Our brand sells flying toys online to families with children of eight and up. We need a toy quadcopter with guards round its propellers. It should look like a bird of prey and fire two small missiles, one at a time, on command from the child's hand controller. The controller is developed separately.

The toy is flown in living rooms by beginners, so it will hit walls, land upside down and meet curtains and fingers. It travels by parcel and should fly straight out of the box. Most returns of such toys are for broken guards, craft that no longer lift off, and charging trouble. The child must be able to see which way the craft faces and where it is aiming, also in a dim room. Charging uses the USB-A ports that homes already have, and nothing should go wrong if another plug is tried in the craft. Small loose pieces must not be a choking hazard for a younger brother or sister.

| Need | Target or limit |
|---|---|
| Yearly volume | 100,000 |
| Size without charging lead | 200 × 190 × 55 mm at most |
| Mass in flight | 90 g at most |
| Hover on one charge | 0.09 h |
| Power in a hover | 16 W at most |
| Charging | USB-A port, 5 V and 0.5 A, within 150 min |
| Control | 2.4 GHz, 40 m in the open |
| Missile reach | 2.5 m from a height of 1.5 m |
| Missile energy | 0.05 J at most |
| Loose missiles | must not fit the small-parts cylinder of ISO 8124-1 |
| Drop | 1 m onto a hard floor, then flies on |
| Blocked propeller | power off within 0.2 s |

# The design

**Lifting 80 grams on 16 watts**

1. **Load cases.** The craft's pieces come to about 79 g, and those of its charging lead to 6 g more. I size the hover for 80 g in flight, or 20 g per rotor, which leaves only 1 g for wires, solder and the board's chips. A 1 m drop then brings 0.08 × 9.81 × 1 = 0.8 J into whatever touches first.

2. **Four 56 mm propellers, 94 mm apart lengthwise and 97 mm across.** Propellers of 46 mm would give a smaller craft. For the same lift, though, power rises as the diameter falls: to as much as 16 × 56/46 = 19.5 W, over the limit.

3. **Direct drive by 8.5 × 20 mm coreless motors.** A gear stage would add four gear pairs and their bearings. The bare motor already does the job:

| Axis | Needs | Has |
|---|---|---|
| Each rotor, hover | 1 mN m at 22,000 rpm | 0.84 mN m/A, so 1.2 A |
| Each rotor, full throttle | 1.6 mN m at 28,000 rpm | 1.9 A; needs 3.2 V, and the loaded cell gives 3.3 V |
| Launcher sector | 2.5 mN m, or 3.2 at a friction of 0.3 (estimates) | 0.92 × 6 × 0.85 = 4.7 mN m |

   Full throttle lifts 4 × 32 = 128 g, which is 1.6 times 80 g and still 1.4 times the 90 g limit. The motors' own sleeve bushes carry the propellers. How long their brushes last isn't shown: a life in flights must be set and proved by endurance runs.

4. **One 3.7 V, 0.4 Ah lithium cell.** Two cells in series would need balanced charging. One holds 1.48 Wh, and 1.48/16 = 0.0925 h. At 30C it can give 12 A, and the rotors draw 9.2 A at most. It lies across the middle of the craft under the flight board, so its 10 g stay near the centre.

**Keeping blades away from fingers and walls**

5. **A low ring with a clip-on cage over each rotor.** The blades turn above the ring, at z = 37.3 mm against its top at 34.5. A ring 5.5 mm taller with a 0.8 mm wall would add about 3 g over four rotors and still leave the top open. A cage moulded in one with the ring would keep the propeller from going in. Separate cages guard both side and top, about 3 mm outside the blade tips. The front ones fan out three ribs like a wing; the rear ones have two arches and fit either side.

6. **Bumpers at the outer corners.** They stand 6.5 mm beyond the rings lengthwise, so a wall ahead or behind meets a plain 2 mm bar before it meets a ring or cage. From the side, the ring itself takes the knock. The beak ends 19 mm behind the front of the rings.

7. **One polypropylene frame.** Deck, arms, rings, bumpers and motor caps are one moulding, so the rotors stay aligned without joints. PP bends in a crash where a stiffer plastic may crack. The arms are channels open below, and the lower shell closes them into boxes that hide the motor leads. Each can presses between three flats, 0.09 mm under its diameter, and the shell's vented cup closes it in from below on a rubber pad.

**Two shots from one small motor**

8. **One reversible release.** A motor per missile would add 1.8 g and a second driver circuit. Instead, one 6 × 15 mm motor swings a toothed sector 30° either way. Its peg, 2.5 mm from the pivot, slides a cross link 1.25 mm to the left or right latch. The latch springs centre it again.

9. **Spring-driven missiles.** The child pushes each one home against a captive plunger until its notch catches. The spring (0.12 N/mm, 20 mm free) is held at 7 mm, so it pushes with 1.6 N. Over 11 mm it gives 0.12/2 × (13² − 2²) = 10 mJ. Missile, plunger and a share of the spring weigh about 0.66 g, hence √(2 × 0.010/0.00066) = 5.5 m/s.

10. **Missiles 68 mm long.** The small-parts cylinder has a diagonal of 65.3 mm, so a shorter missile could lie inside it. Most of the length hides in the launcher.

**A head that shows the way**

11. **An ABS canopy group.** Canopy, honeycomb panel, beak and eye lens are glued together, and PP takes glue badly; so the canopy, panel and beak are ABS and the lens is clear green polycarbonate. One green LED lights both eyes. A class 1 red dot module on the seam under the beak shows the direction of aim. Its beam runs parallel to the bores, though, and over 2.5 m a missile drops 9.81/2 × (2.5/5.5)² = 1.0 m below it, so the module must be tilted to suit a chosen range. No light faces the rear; a tail light must be added.

**Leads, charging and faults**

12. **Wiring.** Two leads per motor run inside each arm and are soldered to the board. The cell, eye light, aiming light and launcher have keyed plugs. A 31 mm wire, a quarter wave at 2.4 GHz, is the aerial.

13. **Charging.** The USB-A lead carries its own 4.2 V, 0.3 A charger and plugs into a barrel socket in the tail. A 0.5 A resettable fuse and a switch that opens above 4.4 V or on reversed polarity keep wrong adapters from the cell.

14. **Blocked propeller.** More than 3.6 A in one rotor for 0.1 s stops all four. Normal draw peaks at 2.3 A, so full throttle doesn't trip it. At low throttle, though, a blocked motor of 0.4 ohm that gets less than 0.4 × 3.6 = 1.44 V may never reach the limit, which must therefore fall with the throttle.

**Making it**

At 100,000 a year every plastic piece of our own earns a steel injection mould.

- PP: frame, lower shell, cages, propellers, skids, missiles. The frame opens straight up and down.
- ABS: canopy, honeycomb panel, beak, launcher base and cover. The launcher halves part through the middle of their bores, so each bore is two open troughs. The canopy's leaning fins need two slides.
- Polycarbonate: eye lens.
- Acetal, which slides dry: pinion, sector, link, latches, plungers.
- Coiled spring steel: launch and latch springs.
- Die-cut rubber and foam: motor pads, cell cushion, barometer foam.
- Etched four-layer FR4: flight board.
- Bought: motors, cell, switch, sockets, plugs, LED, aiming light, aerial, pressure sensor, charging lead and twenty 1.4 × 5 mm screws.

**Assembly and service**

1. Glue the panel, lens, LED and beak into the canopy; screw it to the frame from below.
2. Push in the motors, add their pads, screw down the board and solder the leads. Lay in the aiming light.
3. Lay link, motor with gears, latches, missiles, plungers and springs in the launcher cover; close it with the base.
4. Screw launcher and skids to the lower shell and lay in the cell.
5. Plug the halves together side by side, close them and drive eight screws.
6. Press on the propellers and snap on the cages.

The same eight screws give access to the cell. A motor change needs a soldering iron.

**Check against the brief**

| Target | Verdict |
|---|---|
| 100,000 a year | met: moulded pieces and stock bought parts |
| 200 × 190 × 55 mm | met: 179 × 169 × just under 50 mm |
| 90 g | to be tested; sized for 80 g, before the closer guards |
| 0.09 h hover | to be tested; 0.0925 h calculated before the closer guards, with almost no reserve for them |
| 16 W | to be tested; estimated at 13 to 16 W before the closer guards, which add to it |
| Charge in 150 min | to be tested; estimated at up to 110 min |
| 40 m control | to be tested |
| Missile reach 2.5 m | to be tested; 5.5 m/s × 0.55 s = 3.0 m without drag |
| 0.05 J | met: the spring gives 0.01 J in all |
| Small-parts cylinder | met: 68 mm against 65.3 mm |
| 1 m drop | to be tested |
| Power off in 0.2 s | open at low throttle until the current limit is changed; otherwise to be tested; set to 0.1 s |
| Facing and aim seen in a dim room | missed as drawn: needs a tail light and a tilted dot |
| Another plug tried | to be tested; the highest voltage the switch must withstand isn't set yet |
| Flies straight out of the box | to be tested after parcel drops; packing and charge on arrival to be worked out |
| Safe for fingers, no small loose pieces | missed: the cages hold about 18 N of 90 N, and their gaps can let a finger in and a loose propeller out |

The weakest spot is the cages' hold. I estimate that about 18 N on one rib pulls a cage off, far short of the 70 to 90 N pull expected of a true finger guard, and the gaps between ribs are open. They are clip-on bumpers; the current cut-out is what protects a finger, and it acts only after a blade has struck. Upside-down landings come first on the canopy's thin fins, so the drop test must include them. A propeller that comes off is short enough to fit the small-parts cylinder, so the hold of its press fit must be tested too. So the craft misses the need to be safe for fingers and free of small loose pieces. Before release, the cages must withstand a 90 N pull, and each rotor must be guarded above and below so closely that neither a child's finger nor a loose propeller gets through. Still to be worked out are a fastening that carries 90 N into the ring, the spacing of the ribs and a grille under each rotor. All this adds mass and hinders the air. Each gram alone raises the hover power by 1.5/80, or about 2%, and the upper estimate of 16 W leaves nothing to spare. So total mass, lift, hover power and flying time must then be worked out and tested again. The model doesn't have these changes yet: it still shows the clip-on cages with open gaps, without the stronger hold or the closer guards above and below.

design.py (build123d, millimetres) builds the pieces and their assembly, and ends with product, the parts list, where each made piece names the folder of its shop programs. Its other words: bodies: what moves as one, the first standing still; joins: how the copies of a body hold; joints: a tree, each at 0 in the pose drawn; after: joints that move first; holds_by: the pair that keeps a setting, or hand, or load; loose: taken away before the rest moves; stops: copies that meet at the end of a range; loops: pins that close a linkage; couples: gears, screws, belts and cables; followers: pushed along until they touch; springs: their two ends; cables: drawn only; order: each copy with the way it comes from, and how far; show: about six seconds of the product at work; comes_out: pulls right out; along: threaded on before the wire is fixed; beside: lies by the product; yearly: how many are made in a year; spec: the ratings, loads, sizes and flows of such a product; drives: what moves each axis; balances: it walks, flies, swims or balances. Part 1 of 3:

FILE: design.py
"""Bird-of-prey toy quadcopter with guard rings, a twin missile launcher and its USB charging lead.

X points to the beak, Y to the left. The shells are drawn about the middle of the four rotors, with z = 0 under the skids.
"""

import functools
import math

from build123d import *


# Levels and walls
BELLY = 19.5  # underside of the lower shell
SEAM = 27  # frame on lower shell
DECK = 34.5  # top of the rings and the deck
PP_WALL = 0.8
ABS_WALL = 0.9
SOFFIT = DECK - PP_WALL
DRAFT = 1
PLAY = 0.1  # a side, between mouldings

# Thread-forming screws, 1.4 x 5, all driven from below
SCREW_D, SCREW_L, SCREW_HEAD, SCREW_HEAD_H = 1.4, 5, 2.7, 1.15
PILOT, CLEAR, BOSS_D, WELL_D = 1.1, 1.7, 3, 3.3
BODY_SCREWS = [(34, 7), (34, -7), (-28.5, 9), (-28.5, -9)]
CANOPY_SCREWS = [(38.5, 0), (4.3, 12.6), (4.3, -12.6)]  # the rear two are reached through holes in the board
BOARD_SCREWS = [(12.5, 13), (12.5, -13), (-22.5, 0)]
WELL_FLOOR = 1.2
CANOPY_SEAT = 32.8  # the canopy's bosses stand in cups of the deck

# Rotors
ROTOR_X, ROTOR_Y = 47, 48.5
ARM_ANGLE = 55  # each arm's way out from the body, from X
ROTORS = {"front left": (1, 1, 138, -1), "front right": (1, -1, -31, 1), "rear left": (-1, 1, -1, 1), "rear right": (-1, -1, 9, -1)}  # side in X and Y, blade angle, hand (1: anticlockwise from above)
MOTOR_D, MOTOR_L, MOTOR_SHAFT, MOTOR_OUT, MOTOR_NOSE = 8.5, 20, 1, 7, 3  # coreless motor 8520
MOTOR_TOP = 30.7
PAD_T, PAD_W, PAD_SQUEEZE = 1.2, 3.6, 0.2
MOTOR_GRIP = 8.41  # between the three flats of a cap's bore
PROP_R, HUB_D, HUB_LOW, HUB_TOP, BLADE_Z = 28, 3.7, 32.8, 40, 37.3
PROP_BORE, PROP_GRIP, PROP_VENT = 1.12, 0.92, 0.6  # the 1 mm shaft crushes three flats, and stops under the vent
BLADE = [(1, 2.8, 34), (4, 4.8, 29), (8, 6.8, 23), (13, 7.7, 18), (18, 7.5, 14), (23, 6.6, 12), (27, 5.4, 11), (PROP_R, 3.8, 11)]  # radius, chord, pitch angle
BLADE_T, BLADE_EDGE, CAMBER = 0.85, 0.5, 0.035

# Guard rings; angles run from the way out along X to the way out along Y
RING_IN, RING_OUT, RING_LOW, RING_SKIRT, RING_DRAFT = 30.8, 36.1, 32.5, 0.8, 3
SLOT_IN, SLOT_OUT = 32.5, 34.5
FRONT_SLOTS = [(2, 32), (57, 88), (92, 126), (142, 178), (276, 306)]
REAR_SLOTS = [(2, 30), (57, 88), (92, 118), (132, 158), (282, 298), (312, 338)]
CREST_SPAN, CREST_H, CREST_RAMP = 22, 1.4, 1.1  # four low walls on the inner rim, with sloping ends
BUMPER = [(14.5, 32.8), (27.3, 30.6), (43, 13.3), (35.2, -6.5)]  # outer edge, from the rotor's axis
BAR_W, BAR_CORNER, EDGE_R = 2, 2.8, 0.7
SPOKE_W, SPOKE_H, SPOKE_KNEE, SPOKE_LOW = 2.2, 1.6, 17, 27.4
SPOKE_FLARE = [(28, SPOKE_W), (29.8, 2.9), (RING_IN + 0.5, 5)]  # radius and width, where a spoke blends into the ring
SPOKE_ANGLES = (ARM_ANGLE + 60, ARM_ANGLE - 60)
STRUT_GAP = (196, 211.5, 225)  # the rear ring's last slot opens here, where its outer rim turns off into the strut
STRUT = [(-12.9, 38.2), (-16.5, 30), (-1.4, 22.6), (24, 22.6)]  # outer edge of strut and side rail
STRUT_LOW = 32

# Motor pods and arms
CAP = [(6.4, SEAM), (6.4, 28, 0.4), (5.85, 28), (5.75, 31.2, 0.9), (4.65, 31.2), (4.6, 32.7, 0.8), (3.1, 32.7), (3, 33.9, 0.5)]  # radius, height, round
CAP_HOLE = 4.4
CUP_LOW, CUP_R_LOW, CUP_R_TOP, COLLAR_R, COLLAR_LOW = 8.9, 5, 5.6, 6.4, 23.4
VENT_W, VENT_LOW, VENT_ANGLES = 2.3, 14.8, (45, 135, 225, 315)
EAR_R, EAR_D, EAR_LOW, EAR_TOP = 7.4, 2.8, 25, 30.2
ARM = [(3, 3.8, 2.1, 30.1), (46, 7.5, 5, 33.9)]  # from the pod: distance, half width at the seam and on top, height
ARM_RIDGE = [(13, 0.3, 0.06), (RING_IN + 0.5, 2.9, 0.45)]  # a low gable on top: distance, half width, height
GUSSET = [(4, CUP_LOW), (5.9, CUP_LOW), (6.3, 15.5), (12, COLLAR_LOW + 0.2), (12, SEAM), (4, SEAM)]  # hollow: the motor's leads rise in it
GUSSET_W = 3.4

# Body, as half outlines
SEAM_LINE = [(50.5, 5.5), (44, 11.5), (29, 18.5), (24, 21), (-5, 21), (-24, 16.5), (-33, 11.5), (-43, 7.2)]
BELLY_LINE = [(48, 4), (41, 7), (27.5, 17), (23.5, 20.5), (-5, 20.5), (-18, 17.4), (-30, 8.2), (-42.7, 5)]
DECK_LINE = [(51, 6), (47, 12.6), (30, 19.5), (23, 21.6), (-5, 21.6), (-17, 18.8), (-22.9, 25.9), (-25.5, 20.5), (-36, 15.5), (-47, 12.6), (-49.6, 10.3), (-52.6, 2), (-50.6, 0.9)]
DECK_WINDOW = [(33, 3.5), (27, 13), (16, 13), (16, 9.5), (1, 9.5), (1, 14), (-20, 13)]
TAIL_OPENING = [(-25, 6), (-36.5, 5)]
TAIL_WINDOW = [(-44, -4.9), (-44, 4.9), (-49.7, 0)]  # takes the backing's tip

CANOPY_SHARES = (0, 0.3, 0.55, 0.8, 0.94)
CANOPY = [
    (-54, 17.5, (34.9, 34.9, 34.8, 34.6, 33.8)),
    (-43, 17.5, (37.0, 36.5, 36.0, 35.5, 34.6)),
    (-32, 17.5, (39.2, 38.9, 38.1, 37.2, 35.8)),
    (-20, 17.5, (41.0, 40.3, 39.0, 38.2, 36.5)),
    (-8, 17.5, (42.3, 41.3, 39.9, 38.8, 36.8)),
    (4, 17.5, (43.6, 42.9, 41.6, 39.5, 37.0)),
    (16, 17.5, (45.0, 44.3, 42.8, 40.0, 37.1)),
    (28, 17.2, (46.0, 45.0, 43.0, 39.8, 36.9)),
    (39, 15, (45.5, 44.3, 42.2, 39.1, 36.4)),
    (49, 11.3, (43.3, 42.2, 40.4, 37.9, 35.8)),
    (58, 6.8, (40.2, 39.5, 38.3, 36.5, 35.0)),
]
CANOPY_WALL = 1
TAIL_TIP, TAIL_SWEEP, TAIL_LEAN = -51.3, 41, 20  # the V of the tail: its point, and its angles from X and from upright
BROW_FOOT, BROW_LEAN = 45.2, 59  # the brow's edge leans forward over the beak
FEATHER = [(9.5, 5.5, 44.1), (21, 7.8, 42.2), (31, 8.5, 41.9), (41, 7.4, 42.9)]  # floor line of the scoop beside the crest
FIN_ROOT, FIN_TOP = [(-34.5, 10.8, 36.6), (-9, 9.4, 38.2)], [(-32.3, 13.3, 49.1), (-27.5, 12.8, 49.4)]
FIN_T = 1.1
COMB_SIDE, COMB_RIB, COMB_FIRST, COMB_GROOVE = 6.75, 2, -45.9, 0.5
COCKPIT = [(5.4, 1.6), (3.6, 3.6), (-10, 4.9), (-30, 5.7), (-42.2, 5.4), (-48.4, 0.2)]
EYE = [(40.5, 5.1), (47, 5.3), (44, 8.5), (40.5, 7.2)]
EYE_STREAK, STREAK_DEPTH = [(45, 6.2), (47.1, 5.6), (53, 5), (53, 11), (47.5, 9.8), (44.2, 8.3)], 0.2  # a shallow field from the eye to the brow's edge
EYE_BRIDGE, EYE_LED_X = 38.2, 43.4
BEAK = [(48, 8.2, 31.8, 40.4), (53, 6.5, 32.1, 39.6), (57, 4.5, 32.5, 38.5), (61, 2.4, 33, 36.7), (63.2, 1.1, 33.5, 35.4), (63.9, 0.4, 34, 34.7)]  # x, half width, bottom, top
BEAK_LIP = 34.3
MOUTH = [(47, 7.7, 36.1), (52, 5.6, 35.7), (56, 4.3, 35.2), (60, 3.1, 34.9)]  # floor line of the groove in each side of the beak
BULKHEAD_T, BULKHEAD_LOW = 0.7, 36.8  # in the canopy, behind the beak's collar

# Cages: ribs cut from a dome over the rotor
FRONT_DOME = ((0, 46.7), (25, 45.7), (32.4, 41), (34.1, DECK))  # crown, start and end of the knee, foot
REAR_DOME = ((0, 47.3), (25.5, 46.4), (32.6, 41.5), (34.1, DECK))
RIB_T, RIB_W, RIB_EDGE = 2.2, 2.7, 0.9
KNUCKLE, KNUCKLE_W, KNUCKLE_H = (28.5, 32.8), 1.8, 0.6  # a low ridge on the knee of each front rib
SPINE, SPINE_H = (0.6, 1.5, 2), 0.25  # its widths, as it runs on along the rib toward the root
SHIELD, SHIELD_H = [(-28.3, -11), (-28.3, -13.4), (-26.4, -15.8), (-23.6, -15.4), (-24.4, -8.9)], 0.35  # a raised field where the front ribs meet
SILL_IN, SILL_OUT, SILL_H = 31.9, 34.3, 1.2
ARCH_OFFSET = 16.6  # rear arches from the rotor's axis
REAR_TABS = (-20, 20, 160, 200)  # from the middle of a sill, which lies square to the arm
FRONT_TABS = (45, 206, 342)
FAN = [  # the three front ribs in plan, from the root outward: x, y, width
    [(-34, -14, 3.4), (-27, -9.8, 3.2), (-20, -3.4, 2.7), (-10, 7.2, 2.4), (0, 16.4, 2.6), (10, 24.2, 4.2), (20.5, 31.4, 4.4)],
    [(-33, -16.4, 3.4), (-26.5, -13.2, 3.4), (-20, -10.2, 2.9), (-10, -5.8, 2.5), (5, 0.2, 2.5), (22, 6.4, 4.2), (36.5, 10, 4.4)],
    [(-32, -18.4, 3.4), (-26, -16.2, 3.3), (-19, -16.2, 2.9), (-8, -17.1, 2.5), (6, -16.8, 2.5), (21, -15, 4), (35, -13.6, 4.2)],
]
FORKS, FORK_R = [((-22.4, -8.8), 33, 9), ((-22.7, -13.8), 11, 13)], 0.8  # centre, way and half the opening
FAN_SILL = (-24, 58)
TAB_SPAN, TAB_T, TAB_LEAN, BARB, BARB_PLAY, LUG_LOW = 8, 0.8, 2.5, 0.6, 0.15, 31.35
TAB_W, TAB_LOW, TAB_TAPER, BLADE_ROOT, BARB_LAND = 4.8, 28.9, 2, 0.75, 0.5  # a tab is split into a hook and a blade that backs it

# Skids
SKID_X, SKID_PLATE, SKID_IN, SKID_OUT, SKID_T = 4.3, 19.6, 21.3, 27, 1.2
SKID_TOE, SKID_HEEL, SKID_ARCH, SKID_HIP, SKID_HIP_Z = 27, 17.5, 4, 13.5, 7.2
SKID_SCREWS = [(SKID_X + u, side * 16.6) for side in (1, -1) for u in (-4, 4)]

# Launcher
BORE_Z, BORE_Y = 15.5, 11  # missiles, motor and sector lie in the plane where base and cover meet
LAUNCHER_LINE = [(27.5, 17), (23.5, 20.5), (-5, 20.5), (-18, 17.4), (-21.8, 11)]
GEARBOX = [[(27.2, 16.6), (25, 18.5), (12.4, 18.5)], [(26.6, 14.4), (24.8, 16), (12.5, 16)]]  # its rim and its floor
GEARBOX_LOW, SECTOR_LOW = 9.9, 7.1
LAUNCHER_SCREWS = [(-14, -4), (6, -4)]
TUBE_D, TUBE_REAR, TUBE_STOP, STOP_T, TUBE_END, MUZZLE_D, MUZZLE = 4.6, -18, 3, 1.1, 15.6, 3.5, (25.4, 30)
STROKE, OVERTRAVEL, PLUNGER_D, PLUNGER_L, BREECH_T = 11, 0.8, 4.3, 3, 1.2
MISSILE_D, MISSILE_TIP, MISSILE_HEAD = 3.2, 60, 5.4  # 68 long, so that it stands out of the small-parts cylinder of ISO 8124-1 whichever way it lies
MISSILE_SLEEVE, MISSILE_SLEEVE_L = 3.7, 10
NOTCH, NOTCH_DEPTH = (17.2, 19.6), 0.7
SPRING_D, SPRING_WIRE, SPRING_COILS, SPRING_FREE = 4, 0.3, 13, 20
TRIP_D, TRIP_L, TRIP_SHAFT, TRIP_OUT, TRIP_NOSE = 6, 15, 0.8, 4, 2.2  # coreless motor 615
TRIP_Y, GEAR_WALL, GEAR_X = 4.5, 12.4, (13.7, 16.2)
PINION_BORE, TRIP_KNURL = 0.79, 0.88  # the ridges of the shaft's knurl bite into the bore
MODULE, PINION_TEETH, SECTOR_TEETH, SECTOR_CUT, SHIFT, DEDENDUM = 0.3, 9, 54, 10, 0.4, 1.45
PINION_TIP, SECTOR_TIP, BACKLASH = 1.75, 8.27, 0.1  # the backlash comes off the sector's teeth
JOURNAL_PLAY, TRIP_PLAY = 0.05, 0.02  # a side; the mesh bears their sum either way
SECTOR_Y = TRIP_Y - MODULE * (PINION_TEETH + SECTOR_TEETH) / 2
SECTOR_SWING, JOURNAL_D, PEG_R, PEG_D, HUB_R = 30, 1.6, 2.5, 1.3, 1.15
SECTOR_FLANK = 180 * SECTOR_CUT / SECTOR_TEETH
STOP_ANGLE = SECTOR_FLANK + SECTOR_SWING  # of the two faces that stop the sector's flanks, from Y
LINK_X, LINK_Z, LINK_STROKE = (16.8, 19), (10.9, 13.9), PEG_R * math.sin(math.radians(SECTOR_SWING))
LINK_T, LINK_H, LINK_FOOT = 1.2, 1.8, (8, 10)  # a light bar on two feet, so that a knock can't throw it hard against a latch
LINK_RELIEF, LINK_RAMP = 0.4, (8.7, 9.3)  # its top steps down under the missiles, so that their notches can't catch on it
GUIDE_X = 19.2  # wall in front of the link, with the sector's front bearing
FINGERS, FINGER_D = (4, -7.8), 1.4  # hold the link down
LATCH_PIVOT, LATCH_PIN, LATCH_T, LATCH_H = (23.2, 14.4), 1.6, 1.3, 5.6
LATCH_END, HOOK_DRAW = 17.1, 5  # the arm's end swings clear of the tube's end wall; the missile's push draws the hook in
LATCH_FACE = BORE_Y + MISSILE_D / 2 + 0.2
LATCH_SPRING_X, LATCH_SPRING_SEAT = 19, 17.6
LATCH_SPRING_D, LATCH_SPRING_WIRE, LATCH_SPRING_COILS, LATCH_SPRING_FREE = 2, 0.18, 9, 5.2

# Electrics
BOARD_Z, BOARD_T = 28.4, 0.8
BOARD_FRONT, BOARD_REAR, BOARD_SIDE, TONGUE_END, TONGUE_SIDE = 22, -21, 15.5, -41.6, 5.5
BOARD_LINE = [(BOARD_FRONT, BOARD_SIDE), (BOARD_REAR, BOARD_SIDE), (BOARD_REAR, TONGUE_SIDE), (TONGUE_END, TONGUE_SIDE)]
CELL_L, CELL_W, CELL_T, CELL_X = 32, 25, 6.5, -2.2  # pouch cell 652530, lying across
CELL_Z = BELLY + PP_WALL
CELL_PLAY, POCKET_H, POCKET_RAMP = 0.5, 3.2, 0.5
CUSHION = (20, 22, 2.2)  # foam, squeezed between cell and board
SWITCH_X, SWITCH_TRAVEL, SWITCH_LEVER = -26.7, 2, 6
JACK_FACE, JACK_L, JACK_AXIS, JACK_DEEP, JACK_PINS = -41.9, 11.5, 3.6, 8.5, 10.8  # DC socket 3.5 x 1.35
JACK_Z = BOARD_Z - JACK_AXIS
AIM_D, AIM_X, AIM_L, AIM_PORT = 6, 38.3, 10.5, 4  # aiming light, on the seam under the beak
AIM_CRADLES = (41.9, 45)
# Sockets: place of the mouth, its way out, ways, pitch
SOCKETS = {
    "aiming light": (BOARD_FRONT, -1.9, 0, 2, 1.25),
    "eye light": (BOARD_FRONT, -7.3, 0, 2, 1.25),
    "cell": (BOARD_FRONT, 5.4, 0, 2, 3),  # BT2.0
}
TRIP_SOCKET, TRIP_PITCH, TRIP_HOLE = (-19, 4), 2, 0.75  # JST PH, upright under the board
UPRIGHT, UPRIGHT_OFFSET = (4.5, 5.9, 6), 0.55  # its body, and how far that stands off its pins
MOTOR_HOLES_X, MOTOR_HOLES_Y, MOTOR_HOLE = (19.6, 17), 13.4, 0.8  # plus and minus: the rotors' leads are soldered through the board
SOCKET_SIZES = {1.25: (1.5, 5.5, 3.5, 4.45, 0.5), 3: (1.6, 7, 3.4, 6, 1.2)}  # by pitch: width beside the outer pins, depth, height, mouth to pins, hole
PLUG_OUT = 1.2
AERIAL_AT, AERIAL_L, AERIAL_RISE = (5, -8), 31, 6.5  # a quarter wave at 2.4 GHz
BAROMETER_AT, BAROMETER, FOAM_W, FOAM_T = (0, 8), (2.5, 2, 0.95), 4, 2
LED_D, LED_FLANGE, LED_L = 3, 3.8, 5.2

# Charging lead
CHARGER_AT, CHARGER_ANGLE = (-100.6, -44.2), -53
CHARGER_L, CHARGER_W, CHARGER_H = 35, 16, 8
USB_W, USB_H, USB_OUT = 12, 4.5, 13.4  # USB-A
PLUG_GRIP, PLUG_L, LEAD_D = 6.4, 16, 1.9

FOOT = (Align.CENTER, Align.CENTER, Align.MIN)
HEAD = (Align.CENTER, Align.CENTER, Align.MAX)


def slope(angle):
    return math.tan(math.radians(angle))


def polar(radius, angle):
    return radius * math.cos(math.radians(angle)), radius * math.sin(math.radians(angle))


def both_sides(half):
    """A whole outline from its left half, which runs from the front to the rear."""
    return [*half, *((x, -y) for x, y in reversed(half))]


def rectangle(x0, x1, y0, y1):
    return [(x0, y0), (x1, y0), (x1, y1), (x0, y1)]


def inset(outline, by):
    """The outline with its edges moved inward: all by one size, or each by its own."""
    sides = list(zip(outline, [*outline[1:], outline[0]]))
    turn = math.copysign(1, sum(a[0] * b[1] - b[0] * a[1] for a, b in sides))
    lines = []
    for (a, b), step in zip(sides, by if isinstance(by, list) else [by] * len(sides)):
        nx, ny = turn * (a[1] - b[1]) / math.dist(a, b), turn * (b[0] - a[0]) / math.dist(a, b)
        lines.append((nx, ny, nx * a[0] + ny * a[1] + step))
    return [((c * e - f * b) / (a * e - d * b), (a * f - d * c) / (a * e - d * b)) for (a, b, c), (d, e, f) in zip([lines[-1], *lines], lines)]


def strip(edge, width):
    """The outline of a bar of that width, to the left of an open line."""
    ends = [Vector(*b) - Vector(*a) for a, b in ((edge[0], edge[1]), (edge[-2], edge[-1]))]
    left = [Vector(-way.Y, way.X).normalized() for way in ends]
    ways = [(Vector(*b) - Vector(*a)).normalized() for a, b in zip(edge, edge[1:])]
    mitres = [Vector(-(a + b).Y, (a + b).X) / (1 + a.dot(b)) for a, b in zip(ways, ways[1:])]
    return [*edge, *((x + n.X * width, y + n.Y * width) for (x, y), n in reversed(list(zip(edge, [left[0], *mitres, left[1]]))))]


def between(first, z0, second, z1, plane=Plane.XY):
    """A straight-sided solid from one outline to another."""
    with BuildPart() as solid:
        for outline, level in ((first, z0), (second, z1)):
            with BuildSketch(plane.offset(level)):
                Polygon(*outline, align=None)
        loft(ruled=True)
    return solid.part


def prism(outline, z0, z1, draft=0, plane=Plane.XY):
    """The outline at z0, drawn in by the draft toward z1."""
    if draft:
        return between(outline, z0, inset(outline, abs(z1 - z0) * slope(draft)), z1, plane)
    with BuildPart() as solid:
        with BuildSketch(plane.offset(min(z0, z1))):
            Polygon(*outline, align=None)
        extrude(amount=abs(z1 - z0), dir=plane.z_dir)
    return solid.part


def turned(profile, start=0, end=360):
    """A profile of (radius, height) turned about Z between two angles; a third size rounds that corner."""
    with BuildPart() as solid:
        with BuildSketch(Plane.XZ.rotated((0, 0, start))) as section:
            Polygon(*(corner[:2] for corner in profile), align=None)
            for *corner, radius in (corner for corner in profile if len(corner) == 3):
                fillet(section.vertices().sort_by_distance(corner)[0], radius)
        revolve(axis=Axis.Z, revolution_arc=end - start)
    return solid.part


def post(at, d, z0, z1, draft=DRAFT, plane=Plane.XY):
    """A round boss or core pin, d across at z0 and thinner by the draft toward z1."""
    return plane.location * Pos(*at) * turned([(0, z0), (d / 2, z0), (d / 2 - abs(z1 - z0) * slope(draft), z1), (0, z1)])


def three_flats(d, z0, z1, lead):
    """The room between three flats round a circle of d; at z0 they stand back by the lead."""
    triangle = lambda across: [polar(across, angle) for angle in (0, 120, 240)]
    return between(triangle(d + 2 * lead), z0, triangle(d), z0 + 2 * lead) + prism(triangle(d), z0 + 2 * lead, z1)


def rod(y, z, d, x0, x1):
    """A cylinder along X."""
    return post((y, z), d, x0, x1, 0, Plane.YZ)


def four(front, rear=None):
    """Shapes drawn about a rotor's axis, with X and Y pointing outward, at the four corners."""
    left = [Pos(ROTOR_X, ROTOR_Y) * front, (Pos(ROTOR_X, ROTOR_Y) * (rear or front)).mirror(Plane.YZ)]
    return [*left, *(shape.mirror(Plane.XZ) for shape in left)]


def pair(shape):
    return [shape, shape.mirror(Plane.XZ)]


ARM_WAY = Plane(origin=(0, 0, 0), x_dir=(*polar(1, ARM_ANGLE + 270), 0), z_dir=(*polar(1, ARM_ANGLE + 180), 0))  # sections of an arm, from the pod inward
ARM_SIDE = Plane.XZ.rotated((0, 0, ARM_ANGLE + 180))
EAR = polar(EAR_R, ARM_ANGLE)


# ---------------------------------------------------------------- Frame

def arm_half_width(distance):
    (near, narrow, *_), (far, wide, *_) = ARM
    return narrow + (wide - narrow) * (distance - near) / (far - near)


def arm_body(wall=0):
    """The top of an arm; with a wall, the channel in it, which is open below."""
    sections = []
    for distance, low, high, top in ARM:
        lean = (low - high) / (top - SEAM)
        side, foot = wall * math.hypot(1, lean), SEAM - (wall > 0)
        half = [(low - side + lean * (SEAM - foot), foot), (high - side + lean * wall, top - wall)]
        sections += [[*half, *((-y, z) for y, z in reversed(half))], distance]
    with BuildPart() as arm:
        add(between(*sections, ARM_WAY))
        if not wall:
            fillet([e for e in arm.edges() if e.length > 20 and e.center().Z > SEAM + 1], EDGE_R)
    return arm.part


def bowl(low, high):
    """The cone of the ring's inner face."""
    return turned([(0, low), *((RING_IN + (z - RING_LOW) * slope(RING_DRAFT), z) for z in (low, high)), (0, high)])


def motor_seat():
    """The room in a cap: the can presses in between three flats, up to its shoulder."""
    bore = MOTOR_D / 2 + PLAY
    return turned([(0, SEAM), (bore + 0.15, SEAM), (bore, SEAM + 0.5), (bore, MOTOR_TOP - 0.5), (bore - 0.5, MOTOR_TOP),
                   (3.6, MOTOR_TOP), (3.5, 31.7), (CAP_HOLE / 2 + 0.1, 31.7), (CAP_HOLE / 2, DECK), (0, DECK)]) & three_flats(MOTOR_GRIP, SEAM, DECK, 0.45)


def ring_slot(start, end):
    middle, width = (SLOT_IN + SLOT_OUT) / 2, SLOT_OUT - SLOT_IN
    cap = math.degrees(width / 2 / middle)
    with BuildPart() as slot:
        with BuildSketch(Plane.XY.offset(LUG_LOW - 1)):
            with BuildLine():
                path = CenterArc((0, 0), middle, start + cap, end - start - 2 * cap)
            SlotArc(path, width)
        extrude(amount=DECK - LUG_LOW + 1.5)
    return slot.part


def bar(edge, low, width=BAR_W):
    """A bumper or strut: flush with the deck, its corners and top edges rounded."""
    outline = strip(edge, width)
    with BuildPart() as solid:
        with BuildSketch(Plane.XY.offset(low)) as plan:
            Polygon(*outline, align=None)
            for k in range(1, len(edge) - 1):
                left_turn = (Vector(*edge[k]) - Vector(*edge[k - 1])).cross(Vector(*edge[k + 1]) - Vector(*edge[k])).Z > 0
                for corner, outer in ((outline[k], left_turn), (outline[-1 - k], not left_turn)):
                    fillet(plan.vertices().sort_by_distance(corner)[0], BAR_CORNER if outer else BAR_CORNER - width)
        extrude(amount=DECK - low, dir=(0, 0, 1))
        fillet([e for e in solid.edges().group_by(Axis.Z)[-1] if e.geom_type == GeomType.CIRCLE or e.length > 2 * width], EDGE_R)
    return solid.part


def spoke_line():
    """Radius, underside and width, from the pod out to the ring."""
    knee, (end, _) = SPOKE_LOW + 0.2, SPOKE_FLARE[-1]
    rise = (RING_LOW - SPOKE_LOW) / (end - SPOKE_KNEE)
    return [(5.5, SPOKE_LOW, SPOKE_W), (SPOKE_KNEE, knee, SPOKE_W), *((radius, knee + rise * (radius - SPOKE_KNEE), width) for radius, width in SPOKE_FLARE)]


def spoke(angle):
    with BuildPart() as solid:
        for radius, z, width in spoke_line():
            with BuildSketch(Plane.YZ.rotated((0, 0, angle)).offset(radius)):
                Polygon(*rectangle(-width / 2, width / 2, z, z + SPOKE_H), align=None)
        loft(ruled=True)
    return solid.part


def crest(angle):
    half, top = RING_IN * math.sin(math.radians(CREST_SPAN / 2)), DECK + CREST_H
    ends = [(-half, SOFFIT), (half, SOFFIT), (half, DECK), (half - CREST_RAMP, top), (CREST_RAMP - half, top), (-half, DECK)]
    with BuildPart() as wall:
        add(turned([(RING_IN + 0.12, SOFFIT), (RING_IN + 0.9, SOFFIT), (RING_IN + 0.8, top), (RING_IN + 0.22, top)], angle - CREST_SPAN, angle + CREST_SPAN))
        add(prism(ends, 0, RING_OUT, plane=Plane.YZ.rotated((0, 0, angle))), mode=Mode.INTERSECT)
    return wall.part


def tab_socket(angle):
    """A box under the ring; the hook catches under its outer wall, which reaches further down."""
    inner, outer = RING_IN + RING_SKIRT - 0.2, RING_OUT - 0.6
    return turned([(inner, RING_LOW), (SLOT_OUT, RING_LOW), (SLOT_OUT, LUG_LOW), (outer, LUG_LOW), (outer, SOFFIT + 0.2), (inner, SOFFIT + 0.2)], angle - TAB_SPAN * 0.75, angle + TAB_SPAN * 0.75)


def tab_room(angle):
    """The tab fills it, so that the cage can neither turn nor draw its foot in."""
    half = TAB_W / 2 + PLAY
    return turned(rectangle(SILL_IN - PLAY, SLOT_OUT, LUG_LOW - 1, DECK + 0.5), angle - TAB_SPAN, angle + TAB_SPAN) & prism(rectangle(0, RING_OUT, -half, half), SEAM, DECK + 1, plane=Plane.XY.rotated((0, 0, angle)))


def arm_ridge():
    (near, *_, low), (far, *_, high) = ARM
    sections = []
    for distance, half, rise in ARM_RIDGE:
        top = low + (high - low) * (distance - near) / (far - near)
        sections += [[(-half, top - 0.3), (half, top - 0.3), (half, top + 0.02), (0, top + rise), (-half, top + 0.02)], distance]
    return between(*sections, ARM_WAY)


def saddle(wall=0):
    """Carries the ring over the arm; with a wall, the room in it."""
    sections, foot, lean = [], SEAM - (wall > 0), -0.1 if wall else 0.1
    for distance in (RING_IN - 3, ARM[1][0]):
        half = arm_half_width(distance) - wall
        sections += [[(-half, foot), (half, foot), (half + lean, SOFFIT), (-half - lean, SOFFIT)], distance]
    return between(*sections, ARM_WAY)


@functools.cache
def guard(front):
    """One corner of the frame: ring, bumper, spokes, motor cap and arm."""
    with BuildPart() as corner:
        add(turned([(RING_IN, RING_LOW), (RING_OUT, RING_LOW), (RING_OUT, DECK, EDGE_R), (RING_IN + (DECK - RING_LOW) * slope(RING_DRAFT), DECK, EDGE_R)]))
        add(bar(BUMPER[::-1], RING_LOW))
        add(turned(rectangle(RING_IN + RING_SKIRT, RING_OUT - RING_SKIRT, RING_LOW - 1, SOFFIT)), mode=Mode.SUBTRACT)
        tabs = FRONT_TABS if front else [ARM_ANGLE + 90 + turn for turn in REAR_TABS]
        add([tab_socket(angle) for angle in tabs])
        add([tab_room(angle) for angle in tabs], mode=Mode.SUBTRACT)
        add([crest(angle) for angle in range(0, 360, 90)])
        for start, end in FRONT_SLOTS if front else REAR_SLOTS:
            add(ring_slot(start, end), mode=Mode.SUBTRACT)
        if not front:
            add(ring_slot(STRUT_GAP[0], STRUT_GAP[2]), mode=Mode.SUBTRACT)
            add(turned(rectangle(SLOT_IN + 0.5, RING_OUT + 1, RING_LOW - 1, DECK + 1), STRUT_GAP[1], STRUT_GAP[2] - 1.7), mode=Mode.SUBTRACT)
        add([spoke(angle) for angle in SPOKE_ANGLES])
        add(turned([(0, SEAM), *CAP, (0, CAP[-1][1])]))
        add(arm_body())
        add(arm_ridge())
        add(saddle() - bowl(SEAM - 1, DECK))
        add(Pos(*EAR) * turned([(0, SEAM), (EAR_D / 2, SEAM), (EAR_D / 2 - 0.03, EAR_TOP, 0.5), (0, EAR_TOP)]))
        add(post(EAR, EAR_D, SEAM, EAR_LOW, 0.5))
        add(prism(rectangle(5, EAR_R, -1.1, 1.1), SEAM, EAR_TOP - 0.15, DRAFT, Plane.XY.rotated((0, 0, ARM_ANGLE))))
        add(post(EAR, PILOT, EAR_LOW, EAR_TOP - PP_WALL, 0), mode=Mode.SUBTRACT)
        add(arm_body(PP_WALL) - post((0, 0), MOTOR_D + 2 * PP_WALL, SEAM - 2, DECK, -DRAFT), mode=Mode.SUBTRACT)
        add(saddle(PP_WALL + 0.1) - post((0, 0), 2 * (RING_IN + PP_WALL - 0.1), SEAM - 1, DECK, -RING_DRAFT), mode=Mode.SUBTRACT)
        add(motor_seat(), mode=Mode.SUBTRACT)
    return corner.part


def deck_body(wall=0):
    """The body's upper tray; with a wall, the room in it."""
    if wall:
        return prism(inset(both_sides(SEAM_LINE), wall - 0.02), SEAM - 1, SOFFIT, 0.6)
    return prism(both_sides(SEAM_LINE), SEAM, SOFFIT, -0.6)


def aim_cradle(low, high, places=AIM_CRADLES):
    """Ribs that carry the aiming light."""
    return [prism(rectangle(x, x + 1, -4.2, 4.2), low, high, 0.6) for x in places]


def aim_seat():
    """The light lies between the nose and a rib behind it; its beam and its leads pass on."""
    return rod(0, SEAM, AIM_D + PLAY, AIM_X - PLAY, AIM_X + AIM_L + PLAY) + rod(0, SEAM, AIM_PORT, AIM_X - 2, SEAM_LINE[0][0] + 2)


@functools.cache
def make_frame():
    with BuildPart() as frame:
        add(prism(both_sides(DECK_LINE), SOFFIT, DECK))
        add(deck_body())
        add(four(guard(True), guard(False)))
        add(pair(bar(STRUT[::-1], STRUT_LOW)))
        add(deck_body(PP_WALL), mode=Mode.SUBTRACT)
        add(four(arm_body(PP_WALL) - post((0, 0), 2 * SPOKE_KNEE, SEAM - 2, DECK, 0)), mode=Mode.SUBTRACT)  # the motor leads pass into the body
        add([prism(window, SOFFIT - 0.1, DECK + 1) for window in (both_sides(DECK_WINDOW), both_sides(TAIL_OPENING), TAIL_WINDOW)], mode=Mode.SUBTRACT)
        for spots, foot in ((BODY_SCREWS, SEAM), (BOARD_SCREWS, BOARD_Z + BOARD_T)):
            add([post(at, BOSS_D, foot, SOFFIT, -0.6) for at in spots])
            add([post(at, PILOT, foot, min(foot + SCREW_L, SOFFIT + 0.2), 0) for at in spots], mode=Mode.SUBTRACT)
        add(post((TONGUE_END + 2.3, 0), 1.8, BOARD_Z + BOARD_T + PLAY, SOFFIT, -DRAFT))  # backs the board over the charge socket
        add([post(at, WELL_D + 2 * PP_WALL, CANOPY_SEAT - PP_WALL, DECK, 0) for at in CANOPY_SCREWS])
        add([post(at, WELL_D, CANOPY_SEAT, DECK + 1, -3) for at in CANOPY_SCREWS], mode=Mode.SUBTRACT)
        add([post(at, CLEAR, SEAM + 3, DECK, 0) for at in CANOPY_SCREWS], mode=Mode.SUBTRACT)
        add(aim_cradle(SOFFIT, SEAM))
        add(aim_seat(), mode=Mode.SUBTRACT)
    return frame.part


# ---------------------------------------------------------------- Lower shell

def tub(wall=0):
    """The belly; with a wall, the room in it."""
    top, floor = both_sides(SEAM_LINE), both_sides(BELLY_LINE)
    if not wall:
        return between(floor, BELLY, top, SEAM)
    at = lambda z: [(a + (c - a) * (z - BELLY) / (SEAM - BELLY), b + (d - b) * (z - BELLY) / (SEAM - BELLY)) for (a, b), (c, d) in zip(floor, top)]
    leans = []
    for k in range(len(top)):
        way = (Vector(*top[(k + 1) % len(top)]) - Vector(*top[k])).normalized()
        leans.append(max(abs(way.cross(Vector(*top[i % len(top)]) - Vector(*floor[i % len(top)])).Z) for i in (k, k + 1)) / (SEAM - BELLY))
    walls = [wall * math.hypot(1, lean) for lean in leans]
    return between(inset(at(BELLY + wall), walls), BELLY + wall, inset(at(SEAM + 0.2), walls), SEAM + 0.2)


def arm_cover(wall=0):
    sections = []
    for distance, half, *_ in ARM:
        top, low = SEAM + 0.2 * (wall > 0), COLLAR_LOW + wall
        side = lambda z: half - wall - (SEAM - z) * slope(8)
        sections += [[(-side(low), low), (side(low), low), (side(top), top), (-side(top), top)], distance]
    return between(*sections, ARM_WAY)


def cup_radius(z):
    return CUP_R_LOW + (CUP_R_TOP - CUP_R_LOW) * (z - CUP_LOW) / (COLLAR_LOW - CUP_LOW)


def gusset(wall=0):
    """The hollow brace under an arm."""
    outline = inset(GUSSET, [wall, wall * 0.9, wall, wall, -0.2 * (wall > 0), -wall]) if wall else GUSSET
    half = lambda z: GUSSET_W / 2 - wall + (z - CUP_LOW) * slope(0.8)
    with BuildPart() as brace:
        add(prism(outline, -GUSSET_W, GUSSET_W, plane=ARM_SIDE))
        add(prism([(-half(5), 5), (half(5), 5), (half(30), 30), (-half(30), 30)], 0, 15, plane=ARM_WAY), mode=Mode.INTERSECT)
    return brace.part


@functools.cache
def leg_body():
    """A motor cup with its collar, screw ear, gusset and arm cover, solid."""
    with BuildPart() as leg:
        add(turned([(0, CUP_LOW), (CUP_R_LOW, CUP_LOW, EDGE_R), (CUP_R_TOP, COLLAR_LOW), (COLLAR_R - 0.1, COLLAR_LOW), (COLLAR_R, SEAM), (0, SEAM)]))
        add(post(EAR, EAR_D + 2 * PP_WALL + PLAY, SEAM, COLLAR_LOW))
        add(arm_cover())
        add(gusset())
    return leg.part


@functools.cache
def leg_room():
    """All that is hollow in a leg: the motor's bore, four vents, the ear's pocket and the way of the leads."""
    floor = MOTOR_TOP - MOTOR_L - PAD_T + PAD_SQUEEZE
    with BuildPart() as vents:
        for angle in VENT_ANGLES:
            with BuildSketch(Plane.YZ.rotated((0, 0, ARM_ANGLE + angle))) as window:
                Polygon((-VENT_W / 2, VENT_LOW), (VENT_W / 2, VENT_LOW), (VENT_W / 2 + 0.2, SEAM + 0.2), (-VENT_W / 2 - 0.2, SEAM + 0.2), align=None)
                fillet(window.vertices().group_by(Axis.Y)[0], 0.8)
            extrude(amount=COLLAR_R)
        add(turned([(0, CUP_LOW), (CUP_R_LOW, CUP_LOW), (CUP_R_TOP, COLLAR_LOW), (CUP_R_TOP + 0.08, SEAM + 1), (0, SEAM + 1)]), mode=Mode.INTERSECT)
    with BuildPart() as room:
        add(turned([(0, floor), (MOTOR_D / 2 + 0.05, floor), (cup_radius(COLLAR_LOW) - PP_WALL, COLLAR_LOW + PP_WALL), (CUP_R_TOP - 0.1, COLLAR_LOW + PP_WALL), (CUP_R_TOP, SEAM + 0.2), (0, SEAM + 0.2)]))
        add(vents.part)
        add(arm_cover(PP_WALL))
        add(gusset(PP_WALL))
        add(post(EAR, EAR_D + PLAY, EAR_LOW, SEAM + 0.2, -DRAFT))
        add(prism(rectangle(-EAR_R, -5, EAR_LOW, SEAM + 0.2), -0.9, 0.9, plane=ARM_SIDE))
        add(post(EAR, CLEAR, COLLAR_LOW - 0.2, SEAM, 0))
    return room.part


def screw_wells():
    return [post(at, WELL_D, SEAM - WELL_FLOOR, BELLY - 1, -DRAFT) for at in BODY_SCREWS]


def switch_dish(wall=0):
    return prism(inset(rectangle(SWITCH_X - 2.4, SWITCH_X + 2.4, -3.6, 3.6), -wall), 22.8 + wall, BELLY - (wall == 0), -5)


def belly_bosses():
    return [post(at, BOSS_D, BELLY, BORE_Z) for at in SKID_SCREWS]


def belly_pilots():
    return [post(at, PILOT, BORE_Z - 1, BELLY, 0) for at in SKID_SCREWS]


SECTOR_WINDOW = rectangle(GEAR_X[0] - 0.3, GEAR_X[1] + 0.3, SECTOR_Y + 1.5, SECTOR_Y + 8.2)
CELL_WINDOW = rectangle(CELL_X - 8.5, CELL_X + 5.5, -12.5, 8.5)  # lightens the floor, which the launcher covers
LEAD_WINDOW = rectangle(-20.5, -15.9, -7, 7)  # the launcher's plug and the slack of its lead pass through


def pocket_rib(face, way, start, end, plane):
    """A rib of the cell's pocket, with its face at that place and its back that way; the top slopes, to lead the cell in."""
    floor, top = BELLY + PP_WALL - 0.1, BELLY + PP_WALL + POCKET_H
    section = [(0, floor), (1.1, floor), (1.05, top), (POCKET_RAMP, top), (0.03, top - 1.4)]
    return prism([(face + way * across, z) for across, z in section], start, end, plane=plane)


@functools.cache
def make_lower_shell():
    floor = BELLY + PP_WALL
    with BuildPart() as shell:
        add(tub())
        add(four(leg_body()))
        add(tub(PP_WALL), mode=Mode.SUBTRACT)
        add(four(leg_room()), mode=Mode.SUBTRACT)
        add([post(at, WELL_D + 2 * PP_WALL, SEAM, BELLY, -DRAFT) & tub(PP_WALL / 2) for at in BODY_SCREWS])
        add(switch_dish(PP_WALL))
        add([rib & tub(PP_WALL / 2) for rib in aim_cradle(floor - 0.1, SEAM, (AIM_X - 1 - PLAY, *AIM_CRADLES))])
        for way in (1, -1):  # the cell's pocket
            add(pair(pocket_rib(CELL_X + way * (CELL_W / 2 + CELL_PLAY), way, 7.5, 11.5, Plane.XZ)))
        add(pair(pocket_rib(CELL_L / 2 + CELL_PLAY, 1, CELL_X - 2, CELL_X + 4, Plane.YZ)))
        add(belly_bosses())
        add([*screw_wells(), switch_dish(), *belly_pilots()], mode=Mode.SUBTRACT)
        add([post(at, CLEAR, BELLY, SEAM + 1, 0) for at in BODY_SCREWS], mode=Mode.SUBTRACT)
        add(prism(rectangle(SWITCH_X - 1.25, SWITCH_X + 1.25, -2.5, 2.5), BELLY, SEAM), mode=Mode.SUBTRACT)
        add([prism(window, BELLY - 1, floor + 0.1) for window in (SECTOR_WINDOW, LEAD_WINDOW, CELL_WINDOW)], mode=Mode.SUBTRACT)
        add(aim_seat(), mode=Mode.SUBTRACT)
        tail = SEAM_LINE[-1][0]
        add([rod(0, JACK_Z, 4.2, tail - 1, tail + 2), prism(rectangle(tail - 1, tail + 2, -2.1, 2.1), JACK_Z, SEAM + 1)], mode=Mode.SUBTRACT)  # for the charge plug
    return shell.part


# ---------------------------------------------------------------- Canopy, backing, eyes and beak

@functools.cache
def hull(depth=0):
    """The canopy's skin, or the surface that lies so deep under it, closed well below the deck."""
    with BuildPart() as solid:
        for k, (x, half, heights) in enumerate(CANOPY):
            before, after = CANOPY[max(k - 1, 0)], CANOPY[min(k + 1, len(CANOPY) - 1)]
            narrowing = (after[1] - before[1]) / (after[0] - before[0])
            line = [*(Vector(half * share, z) for share, z in zip(CANOPY_SHARES, heights)), Vector(half + 0.45, DECK - 3)]
            ways = [Vector(1, 0), *((c - b).normalized() + (b - a).normalized() for a, b, c in zip(line, line[1:], line[2:])), Vector(0.1, -1)]
            line = [p + Vector(way.normalized().Y * math.hypot(1, narrowing), -way.normalized().X * 1.03) * depth for p, way in zip(line, ways)]
            with BuildSketch(Plane.YZ.offset(x)):
                with BuildLine():
                    arch = Spline(*(Vector(-p.X, p.Y) for p in line[:0:-1]), *line)
                    Line(arch @ 1, arch @ 0)
                make_face()
        loft()
    return solid.part


def tail_wedge(depth=0):
    """All that lies ahead of the two leaning faces of the tail."""
    tip, reach = TAIL_TIP + depth / math.sin(math.radians(TAIL_SWEEP)) / math.cos(math.radians(TAIL_LEAN)), 40
    outline = lambda z: [(x := tip + (z - DECK) * slope(TAIL_LEAN) / math.sin(math.radians(TAIL_SWEEP)), 0), (x + reach, -reach * slope(TAIL_SWEEP)), (90, -reach * slope(TAIL_SWEEP)), (90, reach * slope(TAIL_SWEEP)), (x + reach, reach * slope(TAIL_SWEEP))]
    return between(outline(DECK - 5), DECK - 5, outline(DECK + 16), DECK + 16)


def feather(depth=0):
    """The scoop beside the crest: a V with a steep inner and a flat outer side."""
    with BuildPart() as scoop:
        for x, y, z in FEATHER:
            with BuildSketch(Plane.YZ.offset(x)):
                Polygon((y, z - depth), (y + 7, z - depth + 0.4), (y + 7, z + 6), (y - 5, z + 6), (y - 5, z + 3.8 - depth), align=None)
        loft()
    return scoop.part


@functools.cache
def canopy_body(depth=0):
    with BuildPart() as solid:
        add(hull(depth))
        add(tail_wedge(depth), mode=Mode.INTERSECT)
        add(pair(feather(depth * 1.15)), mode=Mode.SUBTRACT)
    return solid.part


def fin_plane():
    (rear, front), top = map(Vector, FIN_ROOT), Vector(FIN_TOP[0])
    return Plane(origin=rear, x_dir=front - rear, z_dir=(front - rear).cross(top - rear))


def fin():
    plane = fin_plane()
    corners = [plane.to_local_coords(Vector(p)) for p in (*FIN_ROOT, *FIN_TOP[::-1])]
    with BuildPart() as blade:
        with BuildSketch(plane) as outline:
            Polygon(*((p.X, p.Y) for p in corners), align=None)
            fillet(outline.vertices().sort_by(Axis.Y)[-2:], 0.6)
        extrude(amount=FIN_T / 2, both=True)
    return blade.part


def comb(rib, margin=0):
    """The honeycomb's cells between ribs of that width, as upright prisms."""
    pitch, half = 1.5 * COMB_SIDE, COMB_SIDE * math.sqrt(3) / 2
    centres = [(COMB_FIRST + k * pitch, y) for k in range(6) for y in ((half, -half) if k % 2 else (0,))]
    with BuildPart() as cells:
        with BuildSketch(Plane.XY.offset(DECK - 2)):
            with Locations(*centres):
                RegularPolygon(COMB_SIDE - rib / math.sqrt(3), 6)
            Polygon(*inset(both_sides(COCKPIT), margin), align=None, mode=Mode.INTERSECT)
        extrude(amount=15)
    return cells.part


def comb_grooves():
    """A fine line along the middle of each rib."""
    return prism(inset(both_sides(COCKPIT), 0.1), DECK - 1, 47) - comb(COMB_GROOVE, -0.5) - hull(0.15)


def eye_prism(less=0):
    return prism(inset(EYE, less - 0.05), EYE_BRIDGE, 47, DRAFT)


def streak_backs(play=0):
    """Under the eyes' fields the wall steps in, and keeps its thickness."""
    return pair(prism(inset(EYE_STREAK, -0.6 - play), DECK - 1, 47) - hull(CANOPY_WALL + STREAK_DEPTH + play))


def brow_cut():
    """All below the deck, and ahead of the brow's edge."""
    return prism([(-70, DECK), (BROW_FOOT, DECK), (BROW_FOOT + 16 * slope(BROW_LEAN), DECK + 16), (80, DECK + 16), (80, 20), (-70, 20)], -30, 30, plane=Plane.XZ)


@functools.cache
def make_canopy():
    with BuildPart() as canopy:
        add(canopy_body())
        add(pair(fin()))
        add(canopy_body(CANOPY_WALL) - streak_backs(), mode=Mode.SUBTRACT)
        add(brow_cut(), mode=Mode.SUBTRACT)
        add(comb(COMB_RIB), mode=Mode.SUBTRACT)
        add(comb_grooves(), mode=Mode.SUBTRACT)
        add(pair(prism(EYE_STREAK, DECK, 47) - hull(STREAK_DEPTH)), mode=Mode.SUBTRACT)
        add(pair(eye_prism()), mode=Mode.SUBTRACT)
        collar = BEAK[0][0] - 0.02
        add(prism(rectangle(collar - BULKHEAD_T - 0.1, collar, -12, 12), 43.5, BULKHEAD_LOW, 0.5) & hull(CANOPY_WALL / 2))
        add([post(at, BOSS_D, CANOPY_SEAT, 47, -0.5) & hull(CANOPY_WALL / 2) for at in CANOPY_SCREWS])
        add([post(at, PILOT, CANOPY_SEAT, CANOPY_SEAT + SCREW_L, 0) for at in CANOPY_SCREWS], mode=Mode.SUBTRACT)
    return canopy.part


BACKING_LINE = both_sides([(6.6, 2.2), (4.2, 4.7), (-10, 6), (-30, 6.7), (-41.5, 6), (-48.9, 0.3)])


@functools.cache
def make_backing():
    """Lies under the honeycomb; its pads rise into the cells."""
    with BuildPart() as backing:
        add(hull(CANOPY_WALL + 0.03) & prism(BACKING_LINE, DECK - 2, 47))
        add(hull(0.45) & comb(COMB_RIB + 2 * PLAY, PLAY))
        add(hull(CANOPY_WALL + 0.03 + ABS_WALL), mode=Mode.SUBTRACT)
    return backing.part


@functools.cache
def make_eye_lens():
    """Both eyes on one bridge, which holds their LED."""
    with BuildPart() as lens:
        add([eye & hull(-0.15) for eye in pair(eye_prism(0.05))])
        add(prism(both_sides([(46, 5.7), (40.8, 5.7)]), EYE_BRIDGE, EYE_BRIDGE + 1.1))
        add(post((EYE_LED_X, 0), LED_D + PLAY, EYE_BRIDGE - 1, 47, 0), mode=Mode.SUBTRACT)
    return lens.part


@functools.cache
def beak_body(wall=0):
    rows = [(x - (wall > 0) * (x == BEAK[0][0]), half - wall * 2.1, low + wall * 1.2, top - wall * 1.15) for x, half, low, top in BEAK if not wall or half > 3]
    with BuildPart() as solid:
        for x, half, low, top in rows:
            with BuildSketch(Plane.YZ.offset(x)):
                with BuildLine():
                    shoulder = BEAK_LIP + (top - BEAK_LIP) * 0.68
                    Spline((-half, BEAK_LIP), (-half * 0.55, shoulder), (0, top), (half * 0.55, shoulder), (half, BEAK_LIP))
                    Spline((half, BEAK_LIP), (0, low), (-half, BEAK_LIP))
                make_face()
        loft()
    return solid.part


def mouth():
    with BuildPart() as groove:
        for x, y, z in MOUTH:
            with BuildSketch(Plane.YZ.offset(x)):
                Polygon((y, z), (y + 3, z - 0.9), (y + 3, z + 2.4), align=None)
        loft(ruled=True)
    return groove.part


@functools.cache
def make_beak():
    """Hollow from behind. Its collar is cemented between the brow and the canopy's bulkhead, and its jaw stops on the deck's nose."""
    rear, half = BEAK[0][:2]
    with BuildPart() as beak:
        add(beak_body())
        add(pair(mouth()), mode=Mode.SUBTRACT)
        add(hull(CANOPY_WALL + 0.05) & prism(rectangle(rear, rear + 1, -half - 0.2, half + 0.2), DECK - 1, 47) - streak_backs(0.05))
        add(beak_body(CANOPY_WALL), mode=Mode.SUBTRACT)
        add(prism(rectangle(rear - 1, DECK_LINE[0][0] + 0.05, -10, 10), SEAM, DECK), mode=Mode.SUBTRACT)
    return beak.part


# ---------------------------------------------------------------- Cages and propellers

def dome_shin(profile, depth):
    radius, height = profile[2]
    return radius - depth * 0.88, height - depth * 0.48


@functools.cache
def dome(profile, depth=0):
    """The solid under the cages' outer surface, or so deep under it; the ribs thicken toward their feet."""
    (_, crown), knee, _, foot = profile
    with BuildPart() as solid:
        with BuildSketch(Plane.XZ):
            with BuildLine():
                top = Bezier((0, crown - depth), (knee[0] / 2, crown - depth), (knee[0] - depth * 0.1, knee[1] - depth))
                bend = TangentArc(top @ 1, dome_shin(profile, depth), tangent=top % 1)
                shank = Line(bend @ 1, (SILL_IN, foot[1])) if depth else TangentArc(bend @ 1, foot, tangent=bend % 1)
                Polyline(shank @ 1, (0, foot[1]), top @ 0)
            make_face()
        revolve(axis=Axis.Z)
    return solid.part


def sill(start, end):
    """The strip of a cage that lies on the ring."""
    return turned([(SILL_IN - 1, DECK), (SILL_OUT, DECK), (SILL_OUT, DECK + SILL_H, 0.5), (SILL_IN - 1, DECK + SILL_H)], start, end)


TAB_FACE = [(SILL_OUT + (DECK - z) * slope(TAB_LEAN), z) for z in (DECK, LUG_LOW - BARB_PLAY)]


def tab(angle):
    """Goes down through a socket of the ring. The hook springs in, and catches under the outer wall; the blade bears on the inner wall."""
    (outer, catch), inner, back = TAB_FACE[1], SILL_OUT - TAB_T, SILL_IN + BLADE_ROOT
    hook = [(inner, DECK), *TAB_FACE, (SLOT_OUT + BARB, catch), (SLOT_OUT + BARB, catch - BARB_LAND), (outer - 0.25, TAB_LOW), (inner + 0.1, TAB_LOW)]
    blade = [(SILL_IN, DECK), (SILL_IN + 0.03, TAB_LOW + 1), (SILL_IN + 0.25, TAB_LOW), (back - 0.05, TAB_LOW), (back, DECK)]
    width = prism(rectangle(RING_IN - 1, RING_OUT, -TAB_W / 2, TAB_W / 2), DECK, TAB_LOW, TAB_TAPER, Plane.XY.rotated((0, 0, angle)))
    return [turned(leg, angle - TAB_SPAN, angle + TAB_SPAN) & width for leg in (hook, blade)]

def crest_room():
    """Keeps sills and feet clear of the ring's crests."""
    top = DECK + SILL_H
    return turned([(0, DECK), (SILL_IN, DECK), (SILL_IN - 0.03, top), (SILL_IN - 1.5, top + 2), (0, top + 2)])


def rib_side(line, side, less):
    """Points along the left (1) or right (-1) edge of a rib, from its line of (x, y, width)."""
    spine = Edge.make_spline([Vector(x, y) for x, y, _ in line])
    ways = [spine.tangent_at(Vector(x, y)) for x, y, _ in line]
    return [Vector(x, y) + Vector(-way.Y, way.X) * side * (width / 2 - less) for (x, y, width), way in zip(line, ways)]


def rib_plan(lines, forks, level, less):
    """Ribs in plan, from left to right; each two part at a rounded fork."""
    with BuildSketch(Plane.XY.offset(level)) as plan:
        with BuildLine():
            left, right = Spline(*rib_side(lines[0], 1, less)), Spline(*rib_side(lines[-1], -1, less))
            tips = [left @ 1]
            for (centre, way, opening), neighbours in zip(forks, zip(lines, lines[1:])):
                rim = [Vector(*centre) + Vector(*polar(FORK_R + less, way + turn)) for turn in (90 + opening, 180, 270 - opening)]
                ThreePointArc(*rim)
                for line, side, start in zip(neighbours, (-1, 1), rim[::2]):
                    points = rib_side(line, side, less)[3:]
                    tips.append(Spline(start, *points, tangents=[polar(1, way - side * opening), (points[-1] - points[-2]).normalized()]) @ 1)
            tips.append(right @ 1)
            for ends in (*zip(tips[::2], tips[1::2]), (left @ 0, right @ 0)):
                Line(*ends)
        make_face()
    return plan.sketch


def ribs(profile, lines, forks=()):
    """Ribs cut from the solid dome, their outer edges rounded."""
    with BuildPart() as cage:
        loft([rib_plan(lines, forks, DECK - 1, -0.1), rib_plan(lines, forks, profile[0][1] + 1, 0.05)], ruled=True)
        add(dome(profile), mode=Mode.INTERSECT)
        skin = dome(profile).shell()
        fillet([e for e in cage.edges() if e.geom_type == GeomType.BSPLINE and skin.distance_to(e @ 0.5) < 0.01 and (e @ 0.5).Z > DECK + 0.1], RIB_EDGE)
    return cage.part


def knuckle(line):
    (inner, outer), middle = KNUCKLE, [spot[:2] for spot in line[-2:]]
    low, high = DECK + 4, FRONT_DOME[0][1] + 1
    with BuildPart() as ridge:
        add(prism([*strip(middle, KNUCKLE_W / 2)[2:], *strip(middle, -KNUCKLE_W / 2)[:1:-1]], low, high, DRAFT))
        add(turned([(inner - 0.5, low), (outer, low), (outer - 0.2, high), (inner, high)]), mode=Mode.INTERSECT)
        add(dome(FRONT_DOME, -KNUCKLE_H), mode=Mode.INTERSECT)
    return ridge.part


def spine(line):
    path = [[(x, y, width) for (x, y, _), width in zip(line[-3:], SPINE)]]
    with BuildPart() as ridge:
        loft([rib_plan(path, (), DECK + 4, -0.05), rib_plan(path, (), FRONT_DOME[0][1] + 1, 0.03)], ruled=True)
        add(post((0, 0), 2 * KNUCKLE[0] + 1, DECK, FRONT_DOME[0][1] + 1), mode=Mode.INTERSECT)
        add(dome(FRONT_DOME, -SPINE_H), mode=Mode.INTERSECT)
    return ridge.part


@functools.cache
def make_rear_cage():
    """Two arches across the arm, joined by two sills; the same piece left and right."""
    span = math.degrees(math.asin((ARCH_OFFSET + 0.3) / SILL_OUT))
    with BuildPart() as cage:
        add([sill(turn - span, turn + span) for turn in (0, 180)])
        add([ribs(REAR_DOME, [[(x, y, RIB_W + (x != 0) * 0.8) for x in (-35, 0, 35)]]) for y in (ARCH_OFFSET, -ARCH_OFFSET)])
        add(dome(REAR_DOME, RIB_T), mode=Mode.SUBTRACT)
        add(crest_room(), mode=Mode.SUBTRACT)
        add([leg for angle in REAR_TABS for leg in tab(angle)])
    return cage.part


@functools.cache
def make_left_front_cage():
    """Three ribs fan out from one root to a sill."""
    with BuildPart() as cage:
        add(ribs(FRONT_DOME, FAN, FORKS))
        add([knuckle(line) for line in FAN])
        add([spine(line) for line in FAN])
        add(prism(SHIELD, DECK + 4, FRONT_DOME[0][1] + 1, DRAFT) & dome(FRONT_DOME, -SHIELD_H))
        add(sill(*FAN_SILL))
        add(sill(FRONT_TABS[1] - TAB_SPAN * 0.6, FRONT_TABS[1] + TAB_SPAN * 0.6))
        add(dome(FRONT_DOME, RIB_T), mode=Mode.SUBTRACT)
        add(crest_room(), mode=Mode.SUBTRACT)
        add([leg for angle in FRONT_TABS for leg in tab(angle)])
    return cage.part


@functools.cache
def make_right_front_cage():
    with BuildPart() as cage:
        add(make_left_front_cage())
        mirror(about=Plane.XZ, mode=Mode.REPLACE)
    return cage.part


@functools.cache
def make_anticlockwise_propeller():
    """The blades' middle plane is z = 0."""
    with BuildPart() as blade:
        for radius, chord, pitch in BLADE:
            (y, z), upright = polar(chord / 2, pitch), math.hypot(1, slope(pitch))
            with BuildSketch(Plane.YZ.offset(radius)):
                with BuildLine():
                    for side in (1, -1):
                        ThreePointArc((-y, side * BLADE_EDGE / 2 - z), (0, (CAMBER * chord + side * BLADE_T / 2) * upright), (y, side * BLADE_EDGE / 2 + z))
                        Line((side * y, side * z - BLADE_EDGE / 2), (side * y, side * z + BLADE_EDGE / 2))
                make_face()
        loft()
    low, top, stop, bore = HUB_LOW - BLADE_Z, HUB_TOP - BLADE_Z, MOTOR_TOP + MOTOR_OUT - BLADE_Z, PROP_BORE / 2
    with BuildPart() as propeller:
        add(turned([(0, low), (HUB_D / 2 - 0.07, low), (HUB_D / 2, 0), (HUB_D / 2 - 0.04, top - 0.3), (HUB_D / 2 - 0.3, top), (0, top)]))
        with PolarLocations(0, 2):
            add(blade.part)
        add(turned([(0, low), (bore + 0.2, low), (bore, low + 0.3), (bore, stop), (PROP_VENT / 2, stop), (PROP_VENT / 2, top), (0, top)]) & three_flats(PROP_GRIP, low, top, 0.35), mode=Mode.SUBTRACT)
    return propeller.part


@functools.cache
def make_clockwise_propeller():
    with BuildPart() as propeller:
        add(make_anticlockwise_propeller())
        mirror(about=Plane.XZ, mode=Mode.REPLACE)
    return propeller.part


# ---------------------------------------------------------------- Skids

SKID_TOP = BORE_Z - ABS_WALL
SKID_FLANGE, SKID_EAR, SKID_LIP, SKID_LEG_T = 1.2, 7.7, 14.6, 1.8


def skid_runner_line():
    """The runner's underside, from its middle to the heel."""
    return [(0, SKID_ARCH), (SKID_HEEL - 7, SKID_ARCH), (SKID_HEEL - 4.5, SKID_ARCH - 0.6), (SKID_HEEL - 0.6, 0.2), (SKID_HEEL + 0.5, 0)]


def skid_plan(grow=0):
    """Seen from above: the outer face of the plate and the two splayed legs."""
    outer = [(SKID_TOE + 2, SKID_OUT + grow), (SKID_TOE - 3, SKID_OUT + grow), (SKID_HIP, SKID_PLATE + grow)]
    return [*outer, *((-u, y) for u, y in outer[::-1])]
